# Cargo air shower for cleanroom entrances

**Who and why**
- Plants that wheel goods into cleanrooms need a lock chamber, with doors at both ends, that blows dust off carts and people with filtered air.

**Load**
- Cart and goods up to 900 wide, 1600 long and 1700 mm high, passing doors opened 90°
- 300 kg; 750 N on a wheel 30 mm wide; nothing higher than 15 mm to roll over

**Site**
- Space: 1950 wide, 2300 long, 2400 mm high with the supply cable, plus free floor 650 mm deep and 2500 mm wide at each end for doors and their fittings
- Way in: a freight door 1000 x 2300 mm
- Level floor, 650 kg at most, no air ducts
- Supply: 380 V, three phases, neutral and earth, by 12 mm five-core cable
- At the entry, plants fit their own handles (two M6, 270 mm apart), closers (four M5 on 160 x 20; arm shoe, two M5 at 40) and floor stops
- -5 to 45 °C, 85% humidity, wiped with 70% isopropanol

**Air**
- Jets of at least 20 m/s with clean filters, reaching both flanks of a load
- Aimed by hand, 30° any way, and staying there
- Uses the plants' stock filter cell: EN 1822 H14, 610 x 610 x 69 mm, changed from inside the chamber

**Safety**
- One end open at a time, none while blowing
- Emergency stop or power loss frees every door
- Emergency stops inside and at both ends, 1700 mm up at most (ISO 13850)
- Any door leaf, locked or wide open, takes a 250 N push

**Business**
- 120 a year, factory cost under €9,000
- Made by a sheet-metal shop with no stamping press; its widest coil is 2000 mm

**Design reasoning**

## What the cart and the way in demand

The cart sets the chamber. I take 1200 mm between wall panels, 1860 between door frames and 1978 from tread to ceiling. With two side boxes 250 thick, and panels 10 proud of them, the cabinet is 1720 wide, 2000 long and 2050 high.

The freight door is 1000 wide, so a finished cabinet can't pass. It has to arrive as modules, none thicker than 1000 mm or taller than 2300.

The main loads are a 750 N wheel, 250 N on a leaf's free edge, and air pressure inside the walls.

## Where the air plant goes

| Choice | Option | Verdict |
|---|---|---|
| Air plant | One deep blowing wall | The cart's far flank lies in its shadow |
| | Blowers and filters on the roof | The walls must still be hollow for the jets, and the roof would have to carry the blowers too |
| | Two shallow blowing walls | Chosen; both flanks are blown |
| Doors | One leaf | For a 900 opening it swings over 900 mm; 650 is free |
| | Two leaves | Chosen; they reach about 560 mm out |
| Lock | Spring bolt | A leaning person loads it sideways, and it can bind when it should let go |
| | Holding magnet | Chosen; without current it holds nothing |

With no ducts on site, each wall recirculates: low grille, prefilter, blower, pressure plenum, HEPA cell, clean plenum, nozzles, chamber. Apart from switchgear, wall panels and door fittings, the right box is the left one turned half round, and so are the exit doors. Most pieces therefore serve twice, which helps the cost.

## Fitting a filter and a jet into 250 mm

Each wall has two bays, each with one stock cell, one blower and six nozzles.

- **Flow.** A 30 mm bore at 25 m/s passes 7.07 cm² x 25 m/s = 64 m³/h; 24 nozzles pass about 1530.
- **Pressure.** The jet needs ½ x 1.2 x 25² = 375 Pa. With filters and nozzle entries I estimate about 750 Pa at the blower.
- **Power.** 0.106 m³/s x 750 Pa = 80 W of air power a bay, so a 250 W motor has room for losses.
- **Filter.** 0.106 m³/s through a window 0.57 m square is 0.33 m/s.

The cell's chamber-side face lies 150 mm from the outer skin. The nozzle ball's centre lies at 212.5 with a radius of 40, which leaves at least 22 mm for air between them.

The blower's outlet takes the depth from 62 to 172 mm, but the filter seat stands at 75. The seat therefore leans back to 180 at its foot and lets the air rise behind the cell.

The gasket, 6 thick, is squeezed by 2. The clamp screws keep 2 mm of take-up before their lugs stop them. The cell rests on a ledge 70 deep until it is clamped.

## Jets that stay where they are aimed

Each nozzle is a ball of 80 mm in a cone of 22°. A sponge ring, squeezed 27%, presses the ball into the cone and brakes it. The cone can't lock: tan 22° is 0.40, against an assumed friction of 0.2. The ball swivels 45°.

At 2880 sockets a year an injection mould pays. An allowance of €8,000 over three years is under €1 apiece. The ball and dish are spun, which needs only simple formers.

## Doors that must let go

Each leaf has a 600 N magnet 476 mm from its hinge line. A push of 250 N at the free edge, 547 mm out, asks 250 x 547 / 476 = 287 N of it. The emergency contacts lie in series in the 24 V feed of magnets and blower contactor, so they work without the processor.

An open exit leaf lands with its handle on a wall buffer, about 206 mm from the hinge along the leaf: 250 x 547 / 206 = 664 N. The buffer sits in line with the edge of a filter seat, which backs the wall there.

The left entry leaf comes without closer or handle. Thrown right back, it would strike the stop button, which stands 35 proud only 129 from the hinge line. A rubber buffer 77 high, on the same line of the wall, holds this leaf at 165° and leaves 13 mm over the button, at whatever height that sits. The leaf lands with its middle rail, below the pane, and a bridge inside backs the rail: 250 x 547 / 228 = 600 N. I estimate that this squeezes the rubber by 10, which takes 6 of the 13. A handle like the exit's would land on the buffer sooner, at about 144°.

The threshold is a 2 mm sheet with ramps, propped along its middle by a bar. If the bends stood firm, a wheel between bar and bend would span 19 mm: 750 x 19 / 4 over 30 x 2² / 6 gives 178 MPa, against a yield of 205. But nothing keeps the ramps' toes from sliding out, so the span runs from bar to toe, 37 mm, and the same sum gives 347 MPa. A further bar must go under each bend.

## Sheet from a 2000 mm coil

The outer skin is one flat sheet, 1992 x 2048, which just comes off the coil. Folding the box's corners from it would need a wider one, so the end walls carry the corner bends and lap 36 mm behind the skin.

The skin is 1.2 thick and weighs 39 kg. At 2.0 the two skins alone would add 52 kg, and the other walls would follow. Folded stiffeners do that work instead: 750 Pa on a strip 347 wide and 1049 high bends one with 36 N·m, about 55 MPa against 205.

| Pieces | Material | Process and what it asks |
|---|---|---|
| Base, tread | 304, 2.0 | Laser; flat, the base butt welded |
| Skins, end walls, posts, wall panels | 304, 1.2 | Laser, press brake; skins stay flat |
| Pans, decks, lids, filter seats | 304, 1.0 | Laser, press brake; relieved corners, welded shut |
| Door frames, leaves, glazing beads | 304 box tube, 0.8 to 1.2 | Sawn, welded; inner beads screwed |
| Hinge flaps; pins | 304 | Laser and curled; headed and turned |
| Handles; spigots | 304 | Bent tube; turned |
| Nozzle dishes, balls | 304, 1.0 and 0.8 | Spun, polished; round |
| Nozzle sockets | Acetal | Injection moulded; 1° draft |
| Blower scrolls | DC01 | Laser, folded or rolled, powder coated; upstream of the HEPA cells |
| Blower inlet rings | Aluminium 5052 | Spun |
| Door and panel seals | EPDM | Extruded; constant section |
| Blower outlet sleeves | EPDM | Compression moulded |
| Panes | Toughened glass, 5 | Cut, ground, toughened |
| Switchgear plate | Galvanised DX51D, 2.0 | Laser |

Motorised impellers, filters, magnets, closers, switchgear, lamps and sensors are bought. A balanced wheel with its motor is nothing to develop for 480 a year.

## Going together on site

1. In the shop, each box is built up on its skin. Rivets along the foot and up one edge set it square; the rest is welded, then sealed with silicone.
2. On site, the base and tread go on the floor and the boxes on the base studs, at the outer ends of their slots. A box is 2048 high on a foot of 250, so each must be propped against tipping until frames and roof join the two.
3. Door frames slide in and are screwed from inside the boxes. The two roof trays are bolted on, and the base nuts are tightened last.
4. Blowers, switchgear and wiring follow, then HEPA cells, wall panels and roof covers.
5. The leaves are hung on their pins; the exit gets its closers and handles, and the walls get their buffers.

## Check against the brief

The model that follows still lacks the control program, the lowered stops, the reporting magnets and the threshold's further bars asked for below; the first three concern safety, and it can't be released without all four.

| Target | Verdict |
|---|---|
| Cart 900 x 1600 x 1700 | Met: 1004 between leaves at 90°, 1890 under the locks; chamber 1166 wide at the inner stop button |
| 300 kg, 750 N a wheel | Missed so far in the threshold: 347 MPa against 205, until a bar stands under each bend; the tread lies on the floor |
| Step of 15 | Met: 12, but the ramp starts with an edge of about 4 |
| Space 1950 x 2300 x 2400 | Met: 1757 over the main switch, 2113 over the entry's buffer and the exit's stop button, about 2160 over the cable's bow |
| 650 of floor at the ends | Met: leaves about 560, closer arms 241; about 2200 wide with all leaves thrown back |
| Freight door | Met: the largest module is a box 250 x 2000 x 2048 |
| 650 kg | Adding up the modules gives 573; to be weighed |
| Supply and entry fittings | Met: gland in the left lid; threaded holes on the given patterns |
| Jets of 20 m/s | About 25 estimated; to be tested |
| Aim of 30° that stays | 45° of swivel; holding to be tested |
| Stock cell, changed from inside | Met: 610 square, through an opening of 840 x 970 behind the nozzle panel |
| One end open, none while blowing | Missed so far: contacts and board are there, the control program isn't written; it must be, and tested at both doorways |
| Doors freed by stop or power loss | Met by the circuit; to be tested |
| Stops at 1700 at most | Inside met, 1690 to the button's middle; missed at both ends, 1876. Both switch plates must come down 186, to 1690, and their stop buttons must move out from behind the open leaves, which now cover one at each end; room for the left one's wiring beside the main switch has to be worked out, and so has the way of the supply cable, which climbs the wall there |
| 250 N on a leaf | Locked: met. Open: 664 N at an exit buffer and 600 at the left entry leaf's, but that handle, rail and wall bear this isn't shown and has to be worked out; the right entry leaf holds only with the site's floor stop |
| Climate, isopropanol | To be tested; the acrylic display lens is most at risk |
| €9,000 | Not costed, which must be done before release. Served by boxes built alike, folded sheet, stock filters, bought impellers and the moulded socket |

Weak spots:

- The magnets don't report whether they hold, so the closers must bring each leaf fully home. Equally strong magnets with a holding contact must replace them, for the program to check before it blows or frees the other end; this takes more wires. Each doorway's plug, cable and board socket have four contacts, all taken, and have to be laid out anew.
- A fitter may kneel on the roof only over its ribs, and what a rib carries is still to be calculated. The laser that cuts the covers also marks them: a line along each row of cover screws, under which a rib runs, and the words KNEEL ONLY ON THE LINES, DON'T STEP BETWEEN THEM.
- The HEPA clamps need even tightening and a leak test.

design.py (build123d, millimetres) builds the pieces and their assembly, and ends with product, the parts list, where each made piece names the folder of its shop programs. Its other words: bodies: what moves as one, the first standing still; joins: how the copies of a body hold; joints: a tree, each at 0 in the pose drawn; stops: copies that meet at the end of a range; loops: pins that close a linkage; order: each copy with the way it comes from, and how far; show: about six seconds of the product at work; bends: pressed aside as the other moves; carries: the load of its use; yearly: how many are made in a year; spec: the ratings, loads, sizes and flows of such a product; drives: what moves each axis; tools: tool points with their payload; harnesses: wires and cables with their ends, holds and runs, cut to length. Part 1 of 5:

FILE: design.py
"""Stainless cargo air shower: two blowing walls of two bays each, and a pair of swing doors at each end.

x runs across from the middle, y from the entry face to the exit, z up from the floor.
The right box and the exit doors are the left box and the entry doors, turned half round.
"""

import math
from itertools import cycle, pairwise

from build123d import *


# ---- Cabinet
WIDTH, DEPTH, HEIGHT = 1720, 2000, 2050
BOX, ROOF = 250, 70  # thickness of a side box and of the roof
HALF, CEILING = WIDTH / 2 - BOX, HEIGHT - ROOF
LIGHT, THIN, SKIN, MEDIUM, PLATE = 0.8, 1.0, 1.2, 1.5, 2.0  # sheet gauges, each bent to an inside radius of one thickness
LIP, FIT, PRESS = 20, 0.2, 0.08  # welding flange; gap at a fitted sheet edge; oversize of a plastic bush in its reamed eye
CLEAR = {3: 3.4, 4: 4.5, 5: 5.5, 6: 6.6, 10: 11}  # clearance holes by thread
LOOSE = {4: 5, 5: 6, 6: 7}  # the same, where folded or welded pieces have to be lined up
CLINCH_HOLE, STANDOFF_D = {4: 5.4, 6: 8.7}, 4.2
RIVET_NUT_HOLE = {4: 6, 5: 7, 6: 9}
SPACER_HEAD = {5: (10, 1), 6: (13, 1.5)}  # flat heads of the rivet nuts that keep door frames and roof a taped joint off the boxes
FRAME_X, ROOF_X = (HALF - SPACER_HEAD[d][1] for d in (5, 6))
TAPE_W, JAMB_TAPE_T, ROOF_TAPE_T, TAPE_IN = 12, 1.5, 2, 12
TAPPING_PILOT, TAPPING_CLEAR = 2.3, 3.2

# ---- Base
BASE_T, RUNNER_W, TREAD_GAP = 2, 60, 1  # the tread is cut so much short on each side
RUNNER_X = (RUNNER_W / 2, BOX - RUNNER_W / 2)  # from the outer skin
BASE_STUD_Y, BASE_STUD_HOLE, ANCHOR_Y, ANCHOR_D = (-850, 0, 850), 8, (-780, 780), 11
BOX_SHIFT = 4  # a box slides so far each way on its studs

# ---- Door frames
FRAME_W, FRAME_D, TUBE_R = 50, 70, 2
FRAME_WALL = 1.2
JAMB_X = FRAME_X - FRAME_W
JAMB_L, JAMB_Z = CEILING - BASE_T, (CEILING + BASE_T) / 2
SOFFIT = CEILING - FRAME_W
STOP_W, STOP_D = 20, 25
STOP_Y = FRAME_D - STOP_D
SILL_H, SILL_W, SILL_RAMP = 12, 80, 18
SILL_BAR_L, SILL_BAR_W, SILL_RISE = 1100, 6, SILL_H - BASE_T - PLATE
FRAME_SCREW_Z = (300, 850, 1300, 1780)
SEAL_WALL, SEAL_LEAN = 1, 30  # of EPDM 50 Shore A; angle of a door seal's lip
STOP_SEAL, STOP_SEAL_IN = (10, 6.5), 13  # width and free height; from the frame to its middle
SWEEP_SEAL, SWEEP_BACK = (14, 4.7), 27  # width and free height; from the leaf's face to its middle
MEETING_SEAL = (12, 4.5)  # pile along the middle of each meeting edge

# ---- Leaves
GAP, LEAF_T, STILE, MID_RAIL, MID_Z = 4, 40, 70, 100, 960
LEAF_W, LEAF_H = JAMB_X - 2 * GAP, SOFFIT - SILL_H - 2 * GAP
LEAF_X, LEAF_Z, LEAF_TOP = JAMB_X / 2, (SOFFIT + SILL_H) / 2, SOFFIT - GAP
WINDOW_W = LEAF_W - 2 * STILE
WINDOW_H = LEAF_TOP - STILE - MID_Z - MID_RAIL / 2
WINDOW_Z = LEAF_TOP - STILE - WINDOW_H / 2
INFILL_H = LEAF_H - 2 * STILE - MID_RAIL - WINDOW_H
INFILL_Z, INFILL_SET = MID_Z - (MID_RAIL + INFILL_H) / 2, 7
LEAF_WALL, INFILL_D, INFILL_RIB_L, INFILL_RIB_W = 1.0, 12, 780, 16
GLASS, GLAZING, GLAZING_D, GLAZING_GRIP = 5, 2, 10, 0.3  # pane; wall, depth and grip of its channel
PANE_PLAY, SETTING_L = 3, 300  # all round the channel; the strip that the pane stands on
BEAD, BEAD_R = 12, 1.5
BEAD_OFF = GLASS / 2 + GLAZING + BEAD / 2
PANE, PANE_R = [side - 2 * (PANE_PLAY + GLAZING) for side in (WINDOW_W, WINDOW_H)], 3
LONG_BEAD_SCREWS, SHORT_BEAD_SCREWS = (-270, 0, 270), (-120, 120)
AJAR = 135
ENTRY_SWING = (165, 183)  # of the bare leaves; the left one ends on a wall buffer, and the closer and floor stop that are fitted on site keep the right one off the corner
EXIT_SWING = 155  # the handles end on wall buffers

# ---- Door furniture
FLAP_T, FLAP_H, FLAP_L, PIN_D, BUSH_D, BUSH_FLANGE = 3, 62, 45, 8, 10, 1
HINGE_X, HINGE_Y, HINGE_PITCH = JAMB_X - GAP - PIN_D / 2, -9, 793
HINGE_Z = [LEAF_Z + k * HINGE_PITCH for k in (-1, 0, 1)]
FLAP_Z = (FLAP_H + BUSH_FLANGE) / 2  # the leaf's flap lies so far above a hinge's middle, the frame's so far below
FLAP_SCREWS, PLUG_WELDS, PLUG_D = [(12, -20), (27, 0), (12, 20)], [(27, -20), (27, 20)], 8  # behind the face, up
BACKING_W, BACKING_T = 32, 4
FLAP_HOLE, FLAP_SINK = 4.8, 9  # for ISO 10642 M4
PIN_GRIP, PIN_SHANK, PIN_HEAD, PIN_HEAD_T, PIN_TIP, CHAMFER = 2 * (FLAP_H + BUSH_FLANGE) + 0.5, PIN_D - 0.2, 13, 3, 3.5, 1
CLIP_GROOVE_D, CLIP_GROOVE_W = 6, 0.75  # DIN 6799
LOCK_X, LOCK_L = 75, 110
LOCK_H, LOCK_D, LOCK_FOOT, LOCK_SCREWS = 22, 18, 5, (-48, 48)  # the foot brings the whole pole face below the leaf's top
LOCK_Y, LOCK_GAP = FRAME_D - LOCK_D, 3  # the pole face; the armature swings in so far from the stops' ends
ARMATURE_Z, ARMATURE_H, ARMATURE_T = SOFFIT - LOCK_FOOT - LOCK_H / 2, LOCK_H + 2, 10
ARMATURE_OFF, ARMATURE_WASHER = LOCK_Y - ARMATURE_T - LEAF_T, (6.5, 16, 2.5)  # it stands so far off the leaf, on a squeezed rubber washer
SHOULDER_D, SHOULDER_L, SHOULDER_THREAD = 6, 8, 9.5  # its centre screw
GUIDE_PINS, GUIDE_D, GUIDE_L, ROCK_PLAY = (-30, 30), 4, 7, 1  # its pins; their play and the screw's
ARMATURE_BACKING, ARMATURE_PLUGS = (100, 18, 5), (-42, -16, 16, 42)
HEAD_STOP_L, CENTRE_STOP_L = JAMB_X - LOCK_X - LOCK_L / 2 - LOCK_GAP, 2 * (LOCK_X - LOCK_GAP) - LOCK_L
HEAD_SEAL_L, JAMB_SEAL_L = HEAD_STOP_L - STOP_SEAL_IN - STOP_SEAL[0] / 2, SOFFIT - SILL_H - STOP_SEAL_IN + STOP_SEAL[0] / 2
REED_X, REED_D, REED_L, REED_FLANGE, LEAD_BOSS = 170, 10, 20, (13, 0.8), 4
WING_L, WING_W, WING_T, WING_BARB = 12, 3, 0.8, 0.5  # locking wings of a reed contact, its magnet or a cable bush
CLOSER_X, CLOSER_Z, CLOSER_HOLES = 414, 1897, [(x, z) for x in (-80, 80) for z in (-10, 10)]
SHOE_X, SHOE_Z, SHOE_HOLES = 305, CEILING - FRAME_W / 2, (-20, 20)
CLOSER_ANGLE, SHOE_ANGLE, ANGLE_LEG, ANGLE_R = (184, 66), (70, 46), 28, 5  # length and height of the angles behind these holes
CLOSER_PLUGS, SHOE_PLUGS, PLUG_BACK = (-70, 0, 70), (-20, 20), 20  # plug welds through the top of the tube
SPINDLE_OFF, PIVOT_OUT, MAIN_ARM, FOREARM, ARM_Z, ARM_T = 35, 22, 220, 210, 1932, 6
ARM_W, SHOE_H, SHOE_LUG_W, SHOE_LUG_T = 18, 20, 24, 5
HANDLE_X, HANDLE_PITCH = 257, 270
HANDLE_D, HANDLE_WALL, HANDLE_OUT, HANDLE_R, ROSE_T, SPIGOT_L, GRUB_AT = 19, 3, 70, 38, 3, 18, 9
ROSE_D, SPIGOT_D, GRUB_D, GRUB_GROOVE_W, GRUB_GROOVE_D = 30, HANDLE_D - 2 * HANDLE_WALL - 0.4, 3, 3.5, 11
HANDLE_BRIDGE = (MID_RAIL - 5, ROSE_D, 14)  # length, web, flange
BUFFER_D, BUFFER_H, BUFFER_R = 40, 30, 5
ENTRY_BUFFER_H, ENTRY_BRIDGE_X = 77, 322  # the left entry leaf's higher buffer, and the bridge that backs the middle rail where it lands

# ---- Side boxes: x from the outer skin toward the chamber, y from the middle of the length
PLAY, HALF_LAP = 0.5, LIP / 2  # of a shelf in its box, on each side; depth of the notches that set its height
CAULK_W, CAULK_H = 6, 3  # bead of sealant
BOX_H, BAY_Y, SEAT_Y = HEIGHT - BASE_T, (DEPTH / 2 - FRAME_D) / 2, (DEPTH / 2 - SKIN) / 2
OPENING, LANDING, KERB, LID_DROP = 840, 80, 45, 112  # service opening; front flanges of the decks, pan and lid
UPRIGHT_R = 3  # inside radius of the long bends of end walls and middle post
SKIN_L = DEPTH - 2 * (SKIN + UPRIGHT_R)
SKIN_LAP = 40  # the end walls reach so far behind the skin
RIVET_D, RIVET_HEAD, RIVET_HEAD_T = 4.9, 14, 2  # a 4.8 blind rivet with a large flange, swollen into its hole
RIVET_L = 8
EDGE_RIVETS, EDGE_RIVET_PITCH, EDGE_RIVET_IN = 6, 310, 30  # up one edge of the skin
FOOT_RIVETS, FOOT_RIVET_PITCH, FOOT_RIVET_UP = 4, 500, 12  # along its foot
PAN_Z = BASE_T + THIN
LOW_SEAM = 555  # over the grilles of the entry bays
HIGH_SEAM, SEAM_GAP, LIFT_GAP = 1605, 2, 6  # the gap over a panel lets it be lifted off its hooks
FAN_DECK_Z, TOP_DECK_Z = LOW_SEAM - LANDING / 2, HIGH_SEAM - LANDING / 2
PLENUM_Z = FAN_DECK_Z + THIN
PLENUM_H = TOP_DECK_Z - PLENUM_Z
DECK_Z = (FAN_DECK_Z, TOP_DECK_Z)
SHELF_Z = (BASE_T, *DECK_Z, HEIGHT - THIN)
SEAT_X, SEAT_FOOT_X, SEAT_CRANK = 75, 180, (45, 205)  # the seat leans back between these heights over the fan deck
SEAT_NOTCHES = [(3, 7), (7, 3), (3, 3)]  # the side flanges of its three faces end so far from the bends
CONDUIT_X, CONDUIT_D, CONDUIT_OUT, CONDUIT_GRIP = 218, 28, 12, 0.8  # the last is the oversize of its rubber bushes
CONDUIT_L = TOP_DECK_Z - FAN_DECK_Z + 2 * CONDUIT_OUT
STIFFENER, STIFFENER_PITCH = (OPENING - 10, 26, 14), 320  # length, crown, height
SKIN_STIFFENER, SKIN_STIFFENER_Z = (TOP_DECK_Z - PLENUM_Z - 2 * LIP, 26, 25), (TOP_DECK_Z + PLENUM_Z) / 2
FAN_RAIL, PLATE_RAIL = (180, 40, 25), (270, 50, 40)
ROOF_BOLT_Y, ROOF_BOLT_Z, CABLE_WAY_Y, CABLE_WAY_D = (-360, 0, 360), CEILING + 32, 130, 32  # from a bay's middle
GLAND_X, GLAND_Y, GLAND_HOLE = 110, -600, 20.5  # for M20 x 1.5
LIFT_Y, LIFT_CHANNEL = (-920, 920), (240, 40, 30)  # for eye bolts DIN 580 M10; length, web, flange

# ---- Wall panels
PANEL_W, PANEL_D, SCREW_IN = 2 * (BAY_Y - SEAM_GAP), 10, 13
LOWER_H, NOZZLE_H, UPPER_H = LOW_SEAM - BASE_T - SEAM_GAP - LIFT_GAP / 2, HIGH_SEAM - LOW_SEAM - LIFT_GAP, CEILING - HIGH_SEAM - 1.5 * LIFT_GAP
LOWER_Z, NOZZLE_Z, UPPER_Z = LOW_SEAM - (LIFT_GAP + LOWER_H) / 2, (LOW_SEAM + HIGH_SEAM) / 2, HIGH_SEAM + (LIFT_GAP + UPPER_H) / 2
TALL_H = LOWER_H + LIFT_GAP + NOZZLE_H  # in the exit bays, one panel runs from the floor to the high seam
TALL_Z = HIGH_SEAM - (LIFT_GAP + TALL_H) / 2
PANEL_HOLE, PANEL_HEAD = 9, 14  # a panel floats 1.5 each way on the shoulders of its screws, whose heads still cover the holes
PANEL_RIB = (900, 20, PANEL_D - SKIN)  # length, web, flange
SCREW_ROWS = {LOWER_H: 2, NOZZLE_H: 4, UPPER_H: 2}
PANEL_SEAL, PANEL_SEAL_IN = (12, 11), 28
HOOK_DROP, HOOK_PITCH, HOOK_SLOT = 0.5, 600, (44, 3)  # unscrewed, a panel drops so far onto two hooks; the slots for them in its top edge
HOOK_L, HOOK_FOOT, HOOK_OUT, HOOK_NOSE = 40, 14, 4, 5
KNUCKLE_D, KNUCKLE_H, KNUCKLE_OUT, KNUCKLE_PITCH, PINTLE_D, PANEL_SWING = 12, 30, 7, 260, 5, 92  # hinges of the control panel
KNUCKLE_OFF, FLAG_T, HEEL_PLAY = KNUCKLE_D / 2 - SEAM_GAP + FIT, 3, 0.5  # they lie so far off the seam, clear of the next panel
BRACE_FRAME, BRACE_W, BRACE_D, HINGE_BAR = (830, 286), 10, 20, (320, 15, 5)  # behind the control panel
BUMPER_D, BUMPER_H, BUMPER_REACH = 30, 30, 870  # the open panel ends on it, so far from its hinges
GRILLE_HOLE, GRILLE_PITCH, GRILLE_COUNT = 10, 20, (18, 18)  # one field a prefilter; the air returns in the entry bays
PREFILTER, PREFILTER_D = 395, 21  # stock G4 panel
PREFILTER_RIM, PREFILTER_FOOT, PREFILTER_TAB, PREFILTER_PLAY = 18, 34, 14, 0.5  # a tab on each rail shuts one end
PREFILTER_STUDS = [(-250, -26), (250, -26)]  # the upper rail comes off these
HEPA, HEPA_D, HEPA_RIM, HEPA_GASKET, HEPA_SQUEEZE = 610, 69, 20, 6, 2  # stock EN 1822 cell
HOLDER_PLAY, HOLDER_D, HOLDER_LEDGE, HOLDER_X = 0.5, 40, 70, SEAT_X + THIN  # cells are made to a minus tolerance
HOLDER_WINDOW = HEPA - 2 * HEPA_RIM
SEAT_WINDOW = HOLDER_WINDOW - 2 * CAULK_W  # leaves a step for the bead that seals the holder to its seat
HOLDER = HEPA + 2 * (HOLDER_PLAY + SKIN)
HEPA_X = HOLDER_X + SKIN + HEPA_GASKET - HEPA_SQUEEZE
CLAMP_LUG_W, CLAMP_LUG_H, CLAMP_LUG_T, CLAMP_SCREW_OUT, CLAMP_RIB = 22, 60, 4, 16, 16
CLAMP_TAKE_UP = 2  # travel that the screws have left when the gasket is squeezed
CLAMP_Y, CLAMP_Z = (HEPA - HEPA_RIM) / 2, HOLDER / 2 + CLAMP_SCREW_OUT

# ---- Nozzles: z from the ball's centre toward the chamber
NOZZLE_COLUMNS, NOZZLE_ROWS = 430, 320
DISH_D, DISH_MOUTH, DISH_FLOOR, DISH_DEPTH, DISH_RIM = 160, 138, 118, 34, 4
BALL_D, JET_D, SPOUT_Z = 80, 30, 46
DISH_HOLE, BALL_T, BALL_INLET, SWIVEL = 136.5, 0.8, 45, 45
INLET_ROUND, INLET_ANGLE = 5, 45  # the ball's back turns in by this radius, so far from its pole
SOCKET_Z, SOCKET_PLAY = 13.5, 0.5  # back of the dish's floor, and the ball's play in its hole
BALL_SET = SOCKET_Z + DISH_DEPTH  # from the panel's face to the ball's centre
RING_BORE, RING_CORD = 74, 6  # soft sponge, squeezed 27%: it presses with 27 N, and about 10 N at the spout swivels the ball
RING_Z = SOCKET_Z - RING_CORD / 2  # ahead of the equator, where neither inlet nor spout comes within the swivel
RETAINER_D, RETAINER_T, RETAINER_SCREW_R, DRAFT = 114, 2.5, 52, 1
CONE_ANGLE, CONE_END = 22, -17  # of the ball's seat, twice the angle at which acetal locks on polished steel
BOSS_D, BOSS_H, BOSS_RIB = 7, 7, 1.5

# ---- Blowers: z along the shaft from the inside of the motor plate, y up
FAN_X, FAN_Y, FAN_Z, SCROLL_W = 62, -25, 280, 110
SCROLL_SIDE, SCROLL_DROP, SCROLL_FLAT = 220, 11, 3  # outlet wall; where it starts to curve; flat between two arcs
SCROLL_ARCS = [(206, -90), (181, -90), (156, -90), (131, -35), (12, 125)]  # radius and turn, from the outlet back to the tongue
SCROLL_BACK, SCROLL_TOP, SCROLL_EDGE, OUTLET_L = -180, 155, 10, 137
MOUNT_D, MOUNT_H, MOUNT_PITCH, FOOT, FOOT_HOLE_OUT = 25, 20, 330, 32, 19
FOOT_Y = PAN_Z + FAN_RAIL[2] + MOUNT_H - FAN_Z
PILOT_D, PILOT_HEAD, PILOT_LEAD = 8, 18, 4  # shoulder screws on the rear mounts; lead-in of the foot's slots
OUTLET_GAP, OUTLET_RIM, OUTLET_R = 30, 12, 5
SLEEVE_T, SLEEVE_OUT, SLEEVE_BRIM, SLEEVE_SQUEEZE, OUTLET_CLAMP_T = 2, 24, 42, 0.3, 3  # wall and brim of the outlet's rubber sleeve lie so far out from the opening
OUTLET_SCREW_PITCH = (OUTLET_L + SLEEVE_OUT + SLEEVE_BRIM, SCROLL_W - 10)
OUTLET_X, OUTLET_Y = SCROLL_SIDE - OUTLET_L / 2, FAN_DECK_Z - OUTLET_GAP - PLATE - FAN_Z
WHEEL_D, WHEEL_H, WHEEL_EYE, WHEEL_WAY = 250, 99, 172, 258  # a stock motorised impeller, its height from the motor's face
WHEEL_Z, WHEEL_T, EYE_R = 30, 1, 12
BLADES, BLADE_H, BLADE_R, BLADE_CENTRE, BLADE_ARC = 11, 48, 140, 80, (32, 61)
MOTOR_D, MOTOR_L, MOTOR_FLANGE_T, STATOR_D, MOTOR_SPIGOT, MOTOR_PCD, MOTOR_GLAND = 102, 86, 14, 90, 60, 90, 16
INLET_D, INLET_THROAT, INLET_DEPTH, INLET_R, INLET_SCREW_R = 296, 162, 16, 11, 139
GUARD_D, GUARD_SLOT, GUARD_WEB, GUARD_RINGS, GUARD_SPOKE, GUARD_ARM = 204, 7, 2, 9, 4, 16  # ISO 13857: slots under 8, 20 from the wheel
FAN_RPM, FAN_WATTS, FAN_BAR = 2800, 250, 0.0075

# ---- Roof: each half from its own middle, the door end toward -y
ROOF_L = DEPTH / 2
ROOF_BAY = ROOF_L / 2 - BAY_Y
RIB_L, RIB_Y, RIB_FLANGE, COVER_SCREW_X = 1200, (-300, 300), 24, (-400, 400)
RIB_TAB_Z, RIB_TAB_H, COVER_SEAL = 6, 48, (3, 8)
ROOF_JOINT_X, COVER_D, COVER_GAP = (-450, -150, 150, 450), 12, SKIN + 2
LAMP, LAMP_X, LAMP_RIM, LAMP_RIM_T, LAMP_RECESS = (240, 200), 80, 22, 5, 3  # both lamps lie so far to the right of the middle
SENSOR_AT, SENSOR_D = (370, 450), 12
LOCK_WAY_D, LEAD_HOLE, RIB_WAY_X, RIB_WAY_Z, CABLE_BUSH_L = 20, 10, 200, 16, 11
LAMP_CUT, LAMP_PLAY, LAMP_H = (210, 170), 0.5, 8  # the opening, and the lamp's back in it
LAMP_BOX, LAMP_BOX_Y, LAMP_PITCH = (30, 40, 22), 30, 5  # its terminal box
CATCH_W, CATCH_T, CATCH_H, CATCH_BARB, CATCH_PITCH = 14, 0.5, 20, 0.8, 120  # the lamp's four spring catches
SENSOR_STEM = 14

# ---- Controls
SWITCH_PLATE, SWITCH_Z, SWITCH_PITCH, SWITCH_HOLE = (180, 110), 1876, 55, 22.5  # IEC 60947-5-1 holes
COLLAR_H, BUTTON_STROKE = 14, 4
BLOCK_D, BLOCK_PITCH, SPEAKER_TAGS = 44, 7, (-27, 0, 11)  # depth of a contact block and pitch of its terminals
BEZEL, BEZEL_Z, BEZEL_CUT = (260, 140, 10), 1762, (200, 104)
BEZEL_POSTS, DISPLAY_BOARD, DISPLAY_POSTS = (230, 110), (180, 90), (168, 78)
LENS, LENS_UP, KEY_PITCH = (110, 44), 18, 36
LENS_LAP, TAIL_SLOT, TAIL_UP = 5, (24, 4), 3 - BEZEL_CUT[1] / 2  # the keypad's tail passes through a slot
REACH_Z, INNER_STOP_Z = 1680, 1690  # isolator and inner stop, within the 1700 of ISO 13850
INNER_STOP_AT, SPEAKER_AT, SPEAKER_STUDS = (375, INNER_STOP_Z - UPPER_Z), (-370, BEZEL_Z - UPPER_Z), (-38, 38)
ISOLATOR_Y, ISOLATOR_PLATE, ISOLATOR_BLOCK, ISOLATOR_PITCH, ISOLATOR_ENTRY = -925, 66, (52, 60, 64), 12, 54
SOUND_HOLE, SOUND_PITCH = 4, 9
GEAR_PLATE, GEAR_Z, GEAR_SCREWS = (800, 270), 1792, (760, 120)
RAIL_X, RAIL_L, RAIL_W, RAIL_H, RAIL_SCREWS = -119, 440, 35, 7.5, (-190, 0, 190)  # EN 60715 rail
DUCT, DUCT_Y, DUCT_SCREWS = (740, 30, 40), (-112, 112), (-330, 0, 330)
CONTROL_BOARD, CONTROL_X, CONTROL_POSTS, POST_H, BOARD_T = (160, 120), 260, (140, 84), 12, 1.6
BOARD_HOLE = 3.2
EARTH_AT, BOND_AT, LUG_T, NUT_H = (-380, 0), (90, 200), 0.8, 5.2
LOCK_WASHER = (6.1, 12, 1.2)  # NF E 25-511, between each earth lug and its nut
EARTH_TAB_AT, EARTH_TAB = (370, 60), (6.3, 0.8, 12)  # DIN 46244, behind the control panel
RAIL_DEVICES = {  # width, height, shoulder, depth, terminals a side
    "Rail stop": (8, 46, 26, 34, 0),
    "Main breaker": (72, 85, 50, 72, 4),
    "Control breaker": (18, 85, 50, 72, 2),
    "Power supply": (53, 90, 36, 58, 4),
    "Contactor": (45, 77, 68, 95, 5),
    "Motor breaker": (45, 89, 52, 78, 3),
    "Earth terminal": (6, 48, 38, 44, 1),
}
RAIL_ROW = ["Rail stop", "Main breaker", "Control breaker", "Power supply", "Contactor", *["Motor breaker"] * 4, *["Earth terminal"] * 5, "Rail stop"]
ENTRY_Z = 30  # wires enter the devices so far above the plate

# ---- Sockets along the control board's upper edge, each under a slot of the duct: x and the nets from pin 1
SOCKETS = {
    "J1": (-70, ["SUPPLY", "GND", "SAFE", "COIL"]),
    "J2": (-40, ["FEED", "+24V", "+24V", "STOP1", "BUTTON", "GND", "+24V", "GND"]),
    "J3": (-10, ["SAFE", "ENTRY_LOCK", "ENTRY_SHUT", "GND"]),
    "J4": (10, ["SAFE", "EXIT_LOCK", "EXIT_SHUT", "GND"]),
    "J5": (30, ["+24V", "LIGHT", "+24V", "LIGHT"]),
    "J6": (48, ["+24V", "PRESENT", "GND"]),
    "J7": (68, ["STOP2", "SAFE", "+24V", "RED", "GREEN"]),
}
DISPLAY_NETS = ["+5V", "GND", "DATA", "CLOCK", "LATCH", "KEYS"]
PANEL_NETS = [*DISPLAY_NETS, "VOICE_A", "VOICE_B", "STOP1", "STOP2"]
KEY_NETS = ["GND", "KEY_STOP", "KEY_BLOW", "KEY_LIGHT", "KEY_UP", "KEY_DOWN"]

# ---- Cables
SUPPLY_D = 12
MOTOR_CABLE_D, DOOR_CABLE_D, LAMP_CABLE_D, SENSOR_CABLE_D, EXIT_CABLE_D, WIRE_D = 6.4, 5.2, 5, 4.3, 5.6, 1.55
TIE_MOUNT, TIE_H = 25, 6
MOTOR_TIE, POST_TIE_Z, ROOF_TIE_X, DROP_TIE, SUPPLY_TIE_Y = (200, 200), (420, 1670), (490, 290, -400), (-25, 1850), -820
TRUNK_TIE_Y, EXIT_TIE_Y, TRUNK_TIE_X, ROOF_TIE_Y = 170, (-540, -800), (480, 330, -380), (370, 230, -100, -375)
LEAD_TIE, DOOR_PLUG_X, BOARD_TIE, PANEL_TIES = (55, -450), 130, (300, -79), [(280, -50), (-150, 90)]
MOTOR_PLUG, BLOWER_PLUG_X, EXIT_PLUG_X, SPLICE_X = (-100, 12), 100, -90, (20, 40)  # each from the tie beside it

X, Y, Z = Vector(1, 0, 0), Vector(0, 1, 0), Vector(0, 0, 1)
ABOVE, BELOW = (Align.CENTER, Align.CENTER, Align.MIN), (Align.CENTER, Align.CENTER, Align.MAX)
HANDS = (-1, 1)  # left and right, seen from outside a door


# ======== Sections and patterns


def facing(way, x=0, y=0, z=0):
    """A place whose z axis points the given way."""
    return Location(Plane((x, y, z), x_dir=Y if way.X else X, z_dir=way))


def corners(along_x, along_y):
    return [Pos(i * along_x / 2, j * along_y / 2) for i in HANDS for j in HANDS]


def spaced(count, pitch):
    return [(k - (count - 1) / 2) * pitch for k in range(count)]


def circle_of(count, radius, start=0):
    return [Rot(0, 0, start + 360 * k / count) * Pos(radius, 0) for k in range(count)]


def holes(places, d, depth):
    with Locations(*places):
        Hole(d / 2, depth)


def strip(start, heading, steps, t):
    """Section of a bent sheet. One face follows the steps, each a length or (radius, turn); the metal lies to its left."""
    at, way = Vector(*start), X.rotate(Axis.Z, heading)
    with BuildSketch() as section:
        with BuildLine():
            Line(at, at + Z.cross(way) * t)
            for step in steps:
                faces = (at, at + Z.cross(way) * t)
                if isinstance(step, tuple):
                    radius, turn = step
                    centre = at + Z.cross(way) * math.copysign(radius, turn)
                    for point in faces:
                        ThreePointArc(*[centre + (point - centre).rotate(Axis.Z, turn * k / 2) for k in range(3)])
                    at, way = centre + (at - centre).rotate(Axis.Z, turn), way.rotate(Axis.Z, turn)
                else:
                    for point in faces:
                        Line(point, point + way * step)
                    at += way * step
            Line(at, at + Z.cross(way) * t)
        make_face()
    return section.sketch


def folded(points, t, *radii):
    """The same, from the sharp corners of that face and their inside radii, which are one thickness if left out."""
    legs = [Vector(*b) - Vector(*a) for a, b in pairwise(points)]
    steps, used = [], 0
    for (leg, after), radius in zip(pairwise(legs), cycle(radii or [t])):
        turn = math.atan2(leg.cross(after).Z, leg.dot(after))
        r = radius + t * (turn > 0)
        setback = r * abs(math.tan(turn / 2))
        steps += [leg.length - used - setback, (r, math.degrees(turn))]
        used = setback
    return strip(points[0], math.degrees(math.atan2(legs[0].Y, legs[0].X)), [*steps, legs[-1].length - used], t)


def length_of(section, length):
    """A section, drawn in y and z, that runs along x."""
    with BuildPart() as piece:
        extrude(Plane.YZ * section, length / 2, both=True)
    return piece.part


def turned(profile):
    """A round piece from its (radius, z) corners."""
    with BuildPart() as piece:
        with BuildSketch(Plane.XZ):
            Polygon(*profile, align=None)
        revolve(axis=Axis.Z)
    return piece.part


def tray(length, width, depth, t, ledge=0):
    """A sheet on z = 0 with four edges folded up and its corners relieved; ledge deepens the edge at -y."""
    with BuildPart() as piece:
        Box(length - 6 * t, width - 6 * t, t, align=ABOVE)
        for k, (span, run, high) in enumerate([(length, width, depth), (width, length, depth), (length, width, depth), (width, length, ledge or depth)]):
            extrude(Plane.XZ.rotated((0, 0, 90 * k)) * folded([(span / 2 - 3 * t, 0), (span / 2, 0), (span / 2, high)], t), run / 2 - t - FIT, both=True)
        with Locations(*corners(length, width)):
            Box(6 * t, 6 * t, 6 * t, mode=Mode.SUBTRACT)
    return piece.part


def edge_flange(start, end, outward, rising):
    """A welding flange along a thin sheet's edge, its heel from start to end."""
    with BuildPart() as piece:
        section = Plane(start, x_dir=outward, z_dir=outward.cross(rising)) * folded([(-4 * THIN, 0), (0, 0), (0, LIP)], THIN)
        extrude(section, (end - start).length, dir=(end - start).normalized())
    return piece.part


def hat(length, crown, height, t, brim=14):
    """A top-hat section along x, its brims on z = 0."""
    inner = crown / 2 - t
    half = [(inner, height - t), (inner, 0), (crown / 2 + brim, 0)]
    return length_of(folded([(-y, z) for y, z in half[::-1]] + half, t), length)


def channel(length, web, flange, t):
    """A channel along x, its web on z = 0 and its flanges downward."""
    return length_of(folded([(web / 2, -flange), (web / 2, 0), (-web / 2, 0), (-web / 2, -flange)], t), length)


def tube(length, width, depth, wall, mitres=(), radius=TUBE_R):
    """Box tube along x, its outer side on y = 0 and its face on z = 0; mitres lists the ends that are cut at 45 degrees."""
    with BuildPart() as piece:
        with BuildSketch(Plane.YZ):
            with Locations((-width / 2, -depth / 2)):
                RectangleRounded(width, depth, radius)
                RectangleRounded(width - 2 * wall, depth - 2 * wall, radius - wall, mode=Mode.SUBTRACT)
        extrude(amount=length / 2, both=True)
        for end in mitres:
            split(bisect_by=Plane((end * length / 2, 0, 0), z_dir=(-end, 1, 0)))
    return piece.part


def hollow_seal(size, length):
    """D-section rubber along x, its sticky back on z = 0."""
    width, height = size
    with BuildSketch() as section:
        Rectangle(width, height, align=(Align.CENTER, Align.MIN))
        fillet(section.vertices().group_by(Axis.Y)[-1], 0.4 * width)
        offset(amount=-SEAL_WALL, mode=Mode.SUBTRACT)
    return length_of(section.sketch, length)


def lip_seal(size, length):
    """V-section rubber along x, its sticky back on z = 0 and its fold toward +y; the lip is soft enough for a closer to shut the leaf."""
    (width, height), fold, lean = size, 1.5 * SEAL_WALL, math.radians(SEAL_LEAN)
    lip = (height - fold * (1 + math.cos(lean))) / math.sin(lean)
    return length_of(strip((-width / 2, 0), 0, [width - fold, (fold, 180 - SEAL_LEAN), lip], SEAL_WALL), length)


def mirrored(piece, plane=Plane.YZ):
    with BuildPart() as other:
        add(piece)
        mirror(about=plane, mode=Mode.REPLACE)
    return other.part


def panel_screws(height):
    """Screws of a wall panel, from its middle: a column at each side, and one in the middle of top and bottom."""
    side, top, rows = PANEL_W / 2 - SCREW_IN, height / 2 - SCREW_IN, SCREW_ROWS[height]
    return [(s * side, top * (2 * k / (rows - 1) - 1)) for s in HANDS for k in range(rows)] + [(0, -top), (0, top)]


BAY_SCREWS = [(y, middle + z) for height, middle in ((LOWER_H, LOWER_Z), (NOZZLE_H, NOZZLE_Z), (UPPER_H, UPPER_Z)) for y, z in panel_screws(height)]
POST_SCREWS = [(y, z) for y, z in BAY_SCREWS if y > 0]
NOZZLE_SPOTS = [Pos(s * NOZZLE_COLUMNS / 2, k * NOZZLE_ROWS) for s in HANDS for k in (1, 0, -1)]
RETAINER_SCREWS = circle_of(2, RETAINER_SCREW_R, 90)
MOTOR_SCREWS, INLET_SCREWS, OUTLET_SCREWS = circle_of(4, MOTOR_PCD / 2, 45), circle_of(4, INLET_SCREW_R, 45), corners(*OUTLET_SCREW_PITCH)
MOUNT_SPAN = SCROLL_W + 2 * FOOT_HOLE_OUT
SWITCH_SPOTS = [Pos(k * SWITCH_PITCH, 0) for k in (-1, 0, 1)]
EDGE_SPOTS = [facing(-X, 0, EDGE_RIVET_IN - DEPTH / 2, BOX_H / 2 + z) for z in spaced(EDGE_RIVETS, EDGE_RIVET_PITCH)]
FOOT_SPOTS = [facing(-X, 0, y, FOOT_RIVET_UP) for y in spaced(FOOT_RIVETS, FOOT_RIVET_PITCH)]
LAMP_SPOTS = [Pos(LAMP_X, ROOF_BAY), Pos(-LAMP_X, ROOF_BAY)]  # in the entry's tray and the exit's
CONTROL_HOLES = corners(*CONTROL_POSTS) + [Pos(0, s * CONTROL_POSTS[1] / 2) for s in HANDS]
RIB_WAY = facing(Y, RIB_WAY_X, -RIB_FLANGE / 2, RIB_WAY_Z)
LAMP_TERMINALS = facing(X, LAMP_BOX[0] / 2, LAMP_BOX_Y, LAMP_BOX[2] - 6)
BACKING_SCREWS = [Pos(back - LEAF_T / 2, z, BACKING_T) for back, z in FLAP_SCREWS]
GRUB_SCREWS = [facing(-Y, s * HANDLE_PITCH / 2, -HANDLE_D / 2, GRUB_AT) for s in HANDS]
PLATE_THREADS = [Pos(RAIL_X + x, 0) for x in RAIL_SCREWS] + [Pos(x, y) for y in DUCT_Y for x in DUCT_SCREWS]
COVER_SCREWS = [Pos(x, y) for y in RIB_Y for x in COVER_SCREW_X]
CLAMP_THREAD = Pos(0, CLAMP_SCREW_OUT)
PANEL_AXIS = Vector(PANEL_D + KNUCKLE_OUT - HALF, DEPTH / 2 - KNUCKLE_OFF)
BUMPER_AT = PANEL_AXIS + Vector(BUMPER_D / 2 - KNUCKLE_OUT, -BUMPER_REACH).rotate(Axis.Z, PANEL_SWING)
CLOSER_THREADS = [Pos(x, CLOSER_Z + z - LEAF_TOP + LEAF_WALL) for x, z in CLOSER_HOLES]
SHOE_THREADS = [Pos(x, SHOE_Z - CEILING + FRAME_WALL) for x in SHOE_HOLES]


# ======== Base


def make_base_runner():
    with BuildPart() as piece:
        Box(RUNNER_W, DEPTH - 2 * FRAME_D, BASE_T, align=ABOVE)
        holes([Pos(0, y) for y in BASE_STUD_Y], 6, BASE_T)
        holes([Pos(0, y) for y in ANCHOR_Y], ANCHOR_D, BASE_T)
    return piece.part


def make_base_cross_bar():
    with BuildPart() as piece:
        with BuildSketch() as outline:
            Rectangle(WIDTH, FRAME_D)
            fillet(outline.vertices().group_by(Axis.Y)[0], 2 * SKIN)
        extrude(amount=BASE_T)
    return piece.part


def make_tread_plate():
    with BuildPart() as piece:
        Box(2 * (HALF - TREAD_GAP), DEPTH - 2 * (FRAME_D + TREAD_GAP), BASE_T, align=ABOVE)
    return piece.part


# ======== Side boxes


def notches(x, y, size, shelves=SHELF_Z):
    """In the lip of an upright member, whose z = 0 lies on the base: a notch for each shelf."""
    with Locations(*[(x, y, z + THIN / 2 - BASE_T) for z in shelves]):
        Box(*size, THIN + 2 * FIT, mode=Mode.SUBTRACT)


def end_wall_section():
    end, post = -DEPTH / 2, -BAY_Y - OPENING / 2
    return folded([(SKIN, end + SKIN_LAP), (SKIN, end), (BOX, end), (BOX, post), (BOX - LIP, post)], SKIN, UPRIGHT_R)


def make_side_skin():
    """The whole outer wall of a box, one flat sheet from coil 2000 wide. Its rivet holes set the pan and one end wall square to each other."""
    with BuildPart() as piece:
        with BuildSketch(Plane.YZ):
            Rectangle(SKIN_L, BOX_H, align=(Align.CENTER, Align.MIN))
        extrude(amount=SKIN)
        holes(EDGE_SPOTS + FOOT_SPOTS, RIVET_D, SKIN)
    return piece.part


def make_isolator_skin():
    with BuildPart() as piece:
        add(make_side_skin())
        holes([facing(-X, 0, ISOLATOR_Y, REACH_Z - BASE_T)], SWITCH_HOLE, SKIN)
    return piece.part


def end_wall():
    """The face of a side box and its end post, folded from one sheet. It is pushed endwise onto the shelves, which pass notches in both its lips."""
    end, post = -DEPTH / 2, -BAY_Y - OPENING / 2
    with BuildPart() as piece:
        extrude(end_wall_section(), BOX_H, dir=Z)
        notches(0, end + SKIN_LAP, (LIP, 2 * HALF_LAP))
        notches(BOX, post, (2 * LIP, 2 * (SKIN + UPRIGHT_R + PLAY)))
        holes([facing(X, BOX, -BAY_Y - y, z - BASE_T) for y, z in POST_SCREWS], RIVET_NUT_HOLE[4], SKIN)
        holes([facing(X, BOX, end + FRAME_D / 2, z - BASE_T) for z in FRAME_SCREW_Z], CLEAR[6], SKIN)
    return piece.part


def make_switch_end_wall():
    with BuildPart() as piece:
        add(end_wall())
        holes([facing(-Y, BOX / 2, -DEPTH / 2, SWITCH_Z - BASE_T) * spot for spot in SWITCH_SPOTS], SWITCH_HOLE, SKIN)
        holes(EDGE_SPOTS, RIVET_D, 2 * SKIN)
    return piece.part


def make_plain_end_wall():
    return mirrored(end_wall(), Plane.XZ)


def make_middle_post():
    """A channel between the two service openings, folded in the same die as the end walls."""
    edge = BAY_Y - OPENING / 2
    with BuildPart() as piece:
        extrude(folded([(-LIP, -edge), (0, -edge), (0, edge), (-LIP, edge)], SKIN, UPRIGHT_R), BOX_H, dir=Z)
        notches(-LIP, 0, (2 * HALF_LAP, OPENING), shelves=DECK_Z)
        holes([facing(X, 0, s * (BAY_Y - y), z - BASE_T) for s in HANDS for y, z in POST_SCREWS], RIVET_NUT_HOLE[4], SKIN)
    return piece.part


def deck(landing, nut_heights, post_slot=LIP, lips_down=False):
    """A shelf of a side box. Two lips lie on the skin, with room for the divider between them, and two landings stand flush between the posts.

    A tab and an edge in each end wall's notches set its height.
    """
    relief, lap = 4 * SKIN, DEPTH / 2 - SKIN_LAP
    lip_y = (lap + SKIN + PLAY) / 2
    lip = [(HALF_LAP, THIN), (SKIN, THIN), (SKIN, THIN - LIP)] if lips_down else [(SKIN, LIP), (SKIN, 0), (HALF_LAP, 0)]
    with BuildPart() as piece:
        with BuildSketch():
            with Locations((BOX - SKIN, 0)):
                RectangleRounded(BOX - 3 * SKIN - 2 * PLAY, DEPTH - 2 * (SKIN + PLAY), UPRIGHT_R, align=(Align.MAX, Align.CENTER))
            with Locations((SKIN + FIT, 0)):
                Rectangle(LIP, 2 * (lap + HALF_LAP - PLAY), align=(Align.MIN, Align.CENTER))
            Rectangle(2 * (SKIN + 2 * THIN + PLAY), 2 * lap, mode=Mode.SUBTRACT)
            with Locations((BOX, -BAY_Y), (BOX, BAY_Y)):
                Rectangle(2 * relief, OPENING + 2 * (SKIN + UPRIGHT_R), mode=Mode.SUBTRACT)
            with Locations(*[(BOX, s * (BAY_Y - (OPENING + SKIN) / 2)) for s in HANDS]):
                Rectangle(2 * (post_slot + PLAY), SKIN + 2 * PLAY, mode=Mode.SUBTRACT)
        extrude(amount=THIN)
        for s in HANDS:
            extrude(Plane.XZ.offset(s * BAY_Y) * folded([(BOX - HALF_LAP, 0), (BOX, 0), (BOX, landing)], THIN), OPENING / 2 - PLAY, both=True)
            extrude(Plane.XZ.offset(s * lip_y) * folded(lip, THIN), lap - THIN - lip_y, both=True)
        holes([facing(X, BOX, s * BAY_Y, z) for s in HANDS for z in nut_heights], RIVET_NUT_HOLE[4], THIN)
    return piece.part


def make_bottom_pan():
    with BuildPart() as piece:
        add(deck(KERB, [SEAM_GAP + SCREW_IN]))
        with BuildSketch():
            for rows, d in ((BASE_STUD_Y, BASE_STUD_HOLE), (ANCHOR_Y, ANCHOR_D)):
                with Locations(*[(x, y) for x in RUNNER_X for y in rows]):
                    SlotCenterToCenter(2 * BOX_SHIFT, d)
        extrude(amount=THIN, mode=Mode.SUBTRACT)
        holes(FOOT_SPOTS, RIVET_D, SKIN + THIN)
    return piece.part


def plenum_deck(lips_down):
    """It is half lapped with the middle post. Its lips point into the plenum, which leaves the other side flat for the deck seal."""
    with BuildPart() as piece:
        add(deck(LANDING, [LANDING / 2 + s * (LIFT_GAP / 2 + SCREW_IN) for s in HANDS], HALF_LAP, lips_down))
        holes([Pos(CONDUIT_X, 0)], CONDUIT_D + FIT, THIN)
    return piece.part


def make_top_deck():
    return plenum_deck(lips_down=True)


def make_fan_deck():
    windows = [Pos(FAN_X + SCROLL_W / 2, s * BAY_Y + FAN_Y + OUTLET_X) * Rot(0, 0, 90) for s in HANDS]
    with BuildPart() as piece:
        add(plenum_deck(lips_down=False))
        with BuildSketch():
            with Locations(*windows):
                RectangleRounded(OUTLET_L, SCROLL_W, 2)
        extrude(amount=THIN, mode=Mode.SUBTRACT)
        holes([window * screw for window in windows for screw in OUTLET_SCREWS], CLINCH_HOLE[4], THIN)
    return piece.part


def make_deck_seal():
    """One unbroken bead from end post to end post. It shuts a deck's seam with end walls and skin, and the reliefs at its corners."""
    with BuildPart() as piece:
        with BuildSketch():
            with Locations((BOX / 2, 0)):
                RectangleRounded(BOX - 2 * SKIN, DEPTH - 2 * SKIN, UPRIGHT_R)
                RectangleRounded(BOX - 2 * (SKIN + CAULK_W), DEPTH - 2 * (SKIN + CAULK_W), UPRIGHT_R, mode=Mode.SUBTRACT)
            with Locations((BOX, 0)):
                Rectangle(2 * LIP, 2 * (BAY_Y + SKIN + UPRIGHT_R) + OPENING, mode=Mode.SUBTRACT)
            section = end_wall_section()
            add(section, mode=Mode.SUBTRACT)
            mirror(section, about=Plane.XZ, mode=Mode.SUBTRACT)
        extrude(amount=CAULK_H)
    return piece.part


def make_box_lid():
    """Lies upside down on the box; its landings carry the roof."""
    with BuildPart() as piece:
        add(deck(LID_DROP, [ROOF + LIFT_GAP + SCREW_IN]))
        holes([facing(X, BOX, s * BAY_Y + y, HEIGHT - ROOF_BOLT_Z) for s in HANDS for y in ROOF_BOLT_Y], LOOSE[6], THIN)
        holes([facing(X, BOX, s * (BAY_Y - CABLE_WAY_Y), HEIGHT - ROOF_BOLT_Z) for s in HANDS], CABLE_WAY_D + 2, THIN)
        holes([Pos(GLAND_X, -GLAND_Y)], GLAND_HOLE, THIN)
        holes([Pos(BOX / 2, y) for y in LIFT_Y], CLEAR[10], THIN)
    return piece.part


def make_lifting_channel():
    """Lies under the lid, its web on z = 0, and spreads an eye bolt's pull to the lid's edges; two lift one side box, not the whole shower."""
    with BuildPart() as piece:
        add(channel(*LIFT_CHANNEL, PLATE))
        holes([Pos()], CLEAR[10], PLATE)
    return piece.part


def seat_line():
    return [(SEAT_X, PLENUM_H), (SEAT_X, SEAT_CRANK[1]), (SEAT_FOOT_X, SEAT_CRANK[0]), (SEAT_FOOT_X, 0)]


def seat_faces(plane):
    """For each face of a filter seat, drawn in that plane: where its side flange starts and ends, and the way to the clean side."""
    for (a, b), (above, below) in zip(pairwise(map(plane.from_local_coords, seat_line())), SEAT_NOTCHES):
        down = (b - a).normalized()
        yield a + down * above, b - down * below, plane.z_dir.cross(down)


def filter_window(side):
    with BuildSketch() as window:
        RectangleRounded(side, side, 5)
    return window.sketch


def make_filter_seat():
    """Parts a blower's air from the clean plenum; flanges all round lap onto the decks, the end wall and the other seat."""
    with BuildPart() as piece:
        extrude(Plane.XZ * folded([(SEAT_X + LIP, PLENUM_H), *seat_line(), (SEAT_FOOT_X + LIP, 0)], THIN), SEAT_Y - 3 * THIN, both=True)
        for start, end, clean in seat_faces(Plane.XZ):
            for side in (Y, -Y):
                add(edge_flange(start + side * SEAT_Y, end + side * SEAT_Y, side, clean))
        extrude(facing(X, SEAT_X, 0, NOZZLE_Z - PLENUM_Z) * filter_window(SEAT_WINDOW), THIN, mode=Mode.SUBTRACT)
    return piece.part


def make_filter_holder():
    """The gasket of an EN 1822 cell 610 x 610 seals on its floor; its walls, welded at the corners, locate the cell and keep that floor flat.

    The cell stands on the deep lower wall until it is clamped.
    """
    with BuildPart() as piece:
        add(tray(HOLDER, HOLDER, HOLDER_D, SKIN, ledge=HOLDER_LEDGE))
        extrude(filter_window(HOLDER_WINDOW), SKIN, mode=Mode.SUBTRACT)
    return piece.part

def make_holder_seal():
    """One unbroken bead on the seat, on z = 0, and over the holder's edge, inside the gasket: no air passes the cell through their lap."""
    with BuildPart() as piece:
        extrude(filter_window(HOLDER_WINDOW), SKIN)
        extrude(Plane.XY.offset(SKIN) * filter_window(HOLDER_WINDOW + 2 * THIN), CAULK_H - SKIN)
        extrude(filter_window(SEAT_WINDOW), CAULK_H, mode=Mode.SUBTRACT)
    return piece.part


def make_clamp_lug():
    """The filter clamp bears on the cell and is drawn toward this lug's top, on z = 0, which stops it before the gasket is crushed."""
    with BuildPart() as piece:
        add(length_of(folded([(CLAMP_SCREW_OUT + CLAMP_LUG_W / 2, 0), (0, 0), (0, -CLAMP_LUG_H)], CLAMP_LUG_T, 5), CLAMP_LUG_W))
        holes([CLAMP_THREAD], 4, CLAMP_LUG_T)
    return piece.part


def make_plenum_divider():
    """One flange stiffens the middle of the skin between the decks' lips; the others lap onto the back of a filter seat."""
    with BuildPart() as piece:
        with BuildSketch():
            Polygon((3 * SKIN, 0), *[(x - 3 * SKIN, z) for x, z in seat_line()[::-1]], (3 * SKIN, PLENUM_H), align=None)
        extrude(amount=THIN)
        for start, end, clean in seat_faces(Plane.XY):
            add(edge_flange(start, end, clean, Z))
        add(edge_flange(Vector(SKIN, LIP), Vector(SKIN, PLENUM_H - LIP), -X, Z))
    return piece.part


def make_conduit():
    """Takes the motor cables through the clean plenum."""
    with BuildPart() as piece:
        with BuildSketch():
            Circle(CONDUIT_D / 2)
            Circle(CONDUIT_D / 2 - SKIN, mode=Mode.SUBTRACT)
        extrude(amount=CONDUIT_L)
    return piece.part


def make_stiffener():
    return hat(*STIFFENER, LIGHT)


def make_skin_stiffener():
    """Spans the pressure plenum from deck to deck."""
    return hat(*SKIN_STIFFENER, LIGHT)


def make_fan_rail():
    with BuildPart() as piece:
        add(hat(*FAN_RAIL, MEDIUM))
        holes([Pos(s * MOUNT_SPAN / 2, 0, FAN_RAIL[2]) for s in HANDS], CLINCH_HOLE[6], MEDIUM)
    return piece.part


def make_plate_rail():
    with BuildPart() as piece:
        add(hat(*PLATE_RAIL, SKIN))
        holes([Pos(s * GEAR_SCREWS[1] / 2, 0, PLATE_RAIL[2]) for s in HANDS], CLINCH_HOLE[6], SKIN)
    return piece.part


def make_filter_clamp():
    with BuildPart() as piece:
        add(length_of(folded([(-HEPA_RIM / 2, 0), (CLAMP_RIB, 0), (CLAMP_RIB, CLAMP_RIB)], PLATE), 2 * CLAMP_Z + CLAMP_LUG_W))
        holes([Pos(s * CLAMP_Z, 0) for s in HANDS], LOOSE[4], PLATE)
    return piece.part


# ======== Roof


def ceiling_tray(lamp):
    bolt_z = ROOF_BOLT_Z - CEILING
    with BuildPart() as piece:
        add(tray(2 * ROOF_X, ROOF_L, ROOF, SKIN))
        with BuildSketch():
            with Locations(lamp):
                RectangleRounded(*LAMP_CUT, 2)
        extrude(amount=SKIN, mode=Mode.SUBTRACT)
        holes([Pos(0, (FRAME_D - ROOF_L) / 2)], LOCK_WAY_D, SKIN)
        holes([facing(X, s * ROOF_X, ROOF_BAY + y, bolt_z) for s in HANDS for y in ROOF_BOLT_Y], RIVET_NUT_HOLE[6], SKIN)
        holes([facing(X, s * ROOF_X, ROOF_BAY + CABLE_WAY_Y, bolt_z) for s in HANDS] + [facing(Y, 0, ROOF_L / 2, bolt_z)], CABLE_WAY_D, SKIN)
        holes([facing(Y, x, ROOF_L / 2, bolt_z) for x in ROOF_JOINT_X], LOOSE[6], SKIN)
    return piece.part


def make_entry_roof_tray():
    return ceiling_tray(LAMP_SPOTS[0])


def make_exit_roof_tray():
    with BuildPart() as piece:
        add(ceiling_tray(LAMP_SPOTS[1]))
        holes([Pos(*SENSOR_AT)], SENSOR_D + 0.5, SKIN)
        holes([Pos(Vector(0, DEPTH - ROOF_L / 2) - BUMPER_AT)], CLINCH_HOLE[6], SKIN)
        holes([facing(Y, 0, ROOF_L / 2, ROOF_BOLT_Z - CEILING)], CABLE_WAY_D + 2, SKIN)
    return piece.part


def make_roof_rib():
    """A Z section with a tab at each end for the tray's walls; the cover's screws lie on y = 0."""
    web, top = -RIB_FLANGE / 2, ROOF - SKIN - THIN - LIGHT
    with BuildPart() as piece:
        add(length_of(folded([(web - LIP, 0), (web, 0), (web, top), (-web, top)], THIN), RIB_L))
        tab = folded([(ROOF_X - SKIN - THIN, web + LIP), (ROOF_X - SKIN - THIN, web), (RIB_L / 2, web)], THIN)
        mirror(extrude(Plane.XY.offset(RIB_TAB_Z) * tab, RIB_TAB_H, dir=Z), about=Plane.YZ)
        holes([Pos(x, 0, top) for x in COVER_SCREW_X], CLINCH_HOLE[4], THIN)
        holes([RIB_WAY], LOCK_WAY_D, THIN)
    return piece.part


def make_roof_cover():
    """The laser that cuts it also marks its top: a line along each rib, through that rib's two screws, and the words KNEEL ONLY ON THE LINES, DON'T STEP BETWEEN THEM."""
    with BuildPart() as piece:
        add(tray(2 * (ROOF_X - COVER_GAP), ROOF_L - 2 * COVER_GAP, COVER_D, LIGHT))
        holes(COVER_SCREWS, LOOSE[4], LIGHT)
    return piece.part


# ======== Wall panels: the face on z = 0, z into the wall


def wall_panel(height, screws=None):
    with BuildPart() as piece:
        add(tray(PANEL_W, height, PANEL_D, SKIN))
        holes([Pos(*screw) for screw in screws or panel_screws(height)], PANEL_HOLE, SKIN)
        with BuildSketch(*[facing(Y, s * HOOK_PITCH / 2, height / 2, PANEL_D - HOOK_OUT - THIN - FIT + HOOK_SLOT[1] / 2) for s in HANDS]):
            SlotOverall(*HOOK_SLOT)
        extrude(amount=-SKIN, mode=Mode.SUBTRACT)
    return piece.part


def make_nozzle_panel():
    with BuildPart() as piece:
        add(wall_panel(NOZZLE_H))
        holes(NOZZLE_SPOTS, DISH_HOLE, SKIN)
    return piece.part


def make_tall_nozzle_panel():
    with BuildPart() as piece:
        add(wall_panel(TALL_H, [(y, z - TALL_Z) for y, z in BAY_SCREWS if z < HIGH_SEAM]))
        holes([Pos(0, NOZZLE_Z - TALL_Z) * spot for spot in NOZZLE_SPOTS], DISH_HOLE, SKIN)
    return piece.part


def make_panel_rib():
    """Crosses a tall panel at the fan deck, and keeps it down on the seals of suction room and clean plenum."""
    return channel(*PANEL_RIB, SKIN)


def make_grille_panel():
    with BuildPart() as piece:
        add(wall_panel(LOWER_H))
        with GridLocations(PREFILTER, 0, 2, 1):
            with GridLocations(GRILLE_PITCH, GRILLE_PITCH, *GRILLE_COUNT):
                Hole(GRILLE_HOLE / 2, SKIN)
        holes([Pos(x, PREFILTER / 2 + PREFILTER_PLAY - y) for x, y in PREFILTER_STUDS], 4, SKIN)
    return piece.part


def make_upper_panel():
    return wall_panel(UPPER_H)


def make_control_panel():
    front = Rot(0, 180, 0)
    bezel, speaker = front * Pos(0, BEZEL_Z - UPPER_Z), front * Pos(*SPEAKER_AT)
    with BuildPart() as piece:
        add(tray(PANEL_W, UPPER_H, PANEL_D - HEEL_PLAY, SKIN))
        holes([Pos(*screw) for screw in panel_screws(UPPER_H)], PANEL_HOLE, SKIN)
        with BuildSketch(bezel):
            RectangleRounded(*BEZEL_CUT, 4)
        extrude(amount=-SKIN, mode=Mode.SUBTRACT)
        holes([bezel * post for post in corners(*BEZEL_POSTS)], CLEAR[3], SKIN)
        holes([front * Pos(*INNER_STOP_AT)], SWITCH_HOLE, SKIN)
        holes([speaker * spot for spot in [Pos(), *circle_of(6, SOUND_PITCH), *circle_of(12, 2 * SOUND_PITCH)]], SOUND_HOLE, SKIN)
        holes([speaker * Pos(0, y) for y in SPEAKER_STUDS], 3, SKIN)
    return piece.part


def make_long_brace():
    """Two long and two short ones make a closed frame, which keeps the open control panel from bending and twisting."""
    return tube(BRACE_FRAME[0], BRACE_W, BRACE_D, THIN)


def make_short_brace():
    return tube(BRACE_FRAME[1] - 2 * BRACE_W, BRACE_W, BRACE_D, THIN)
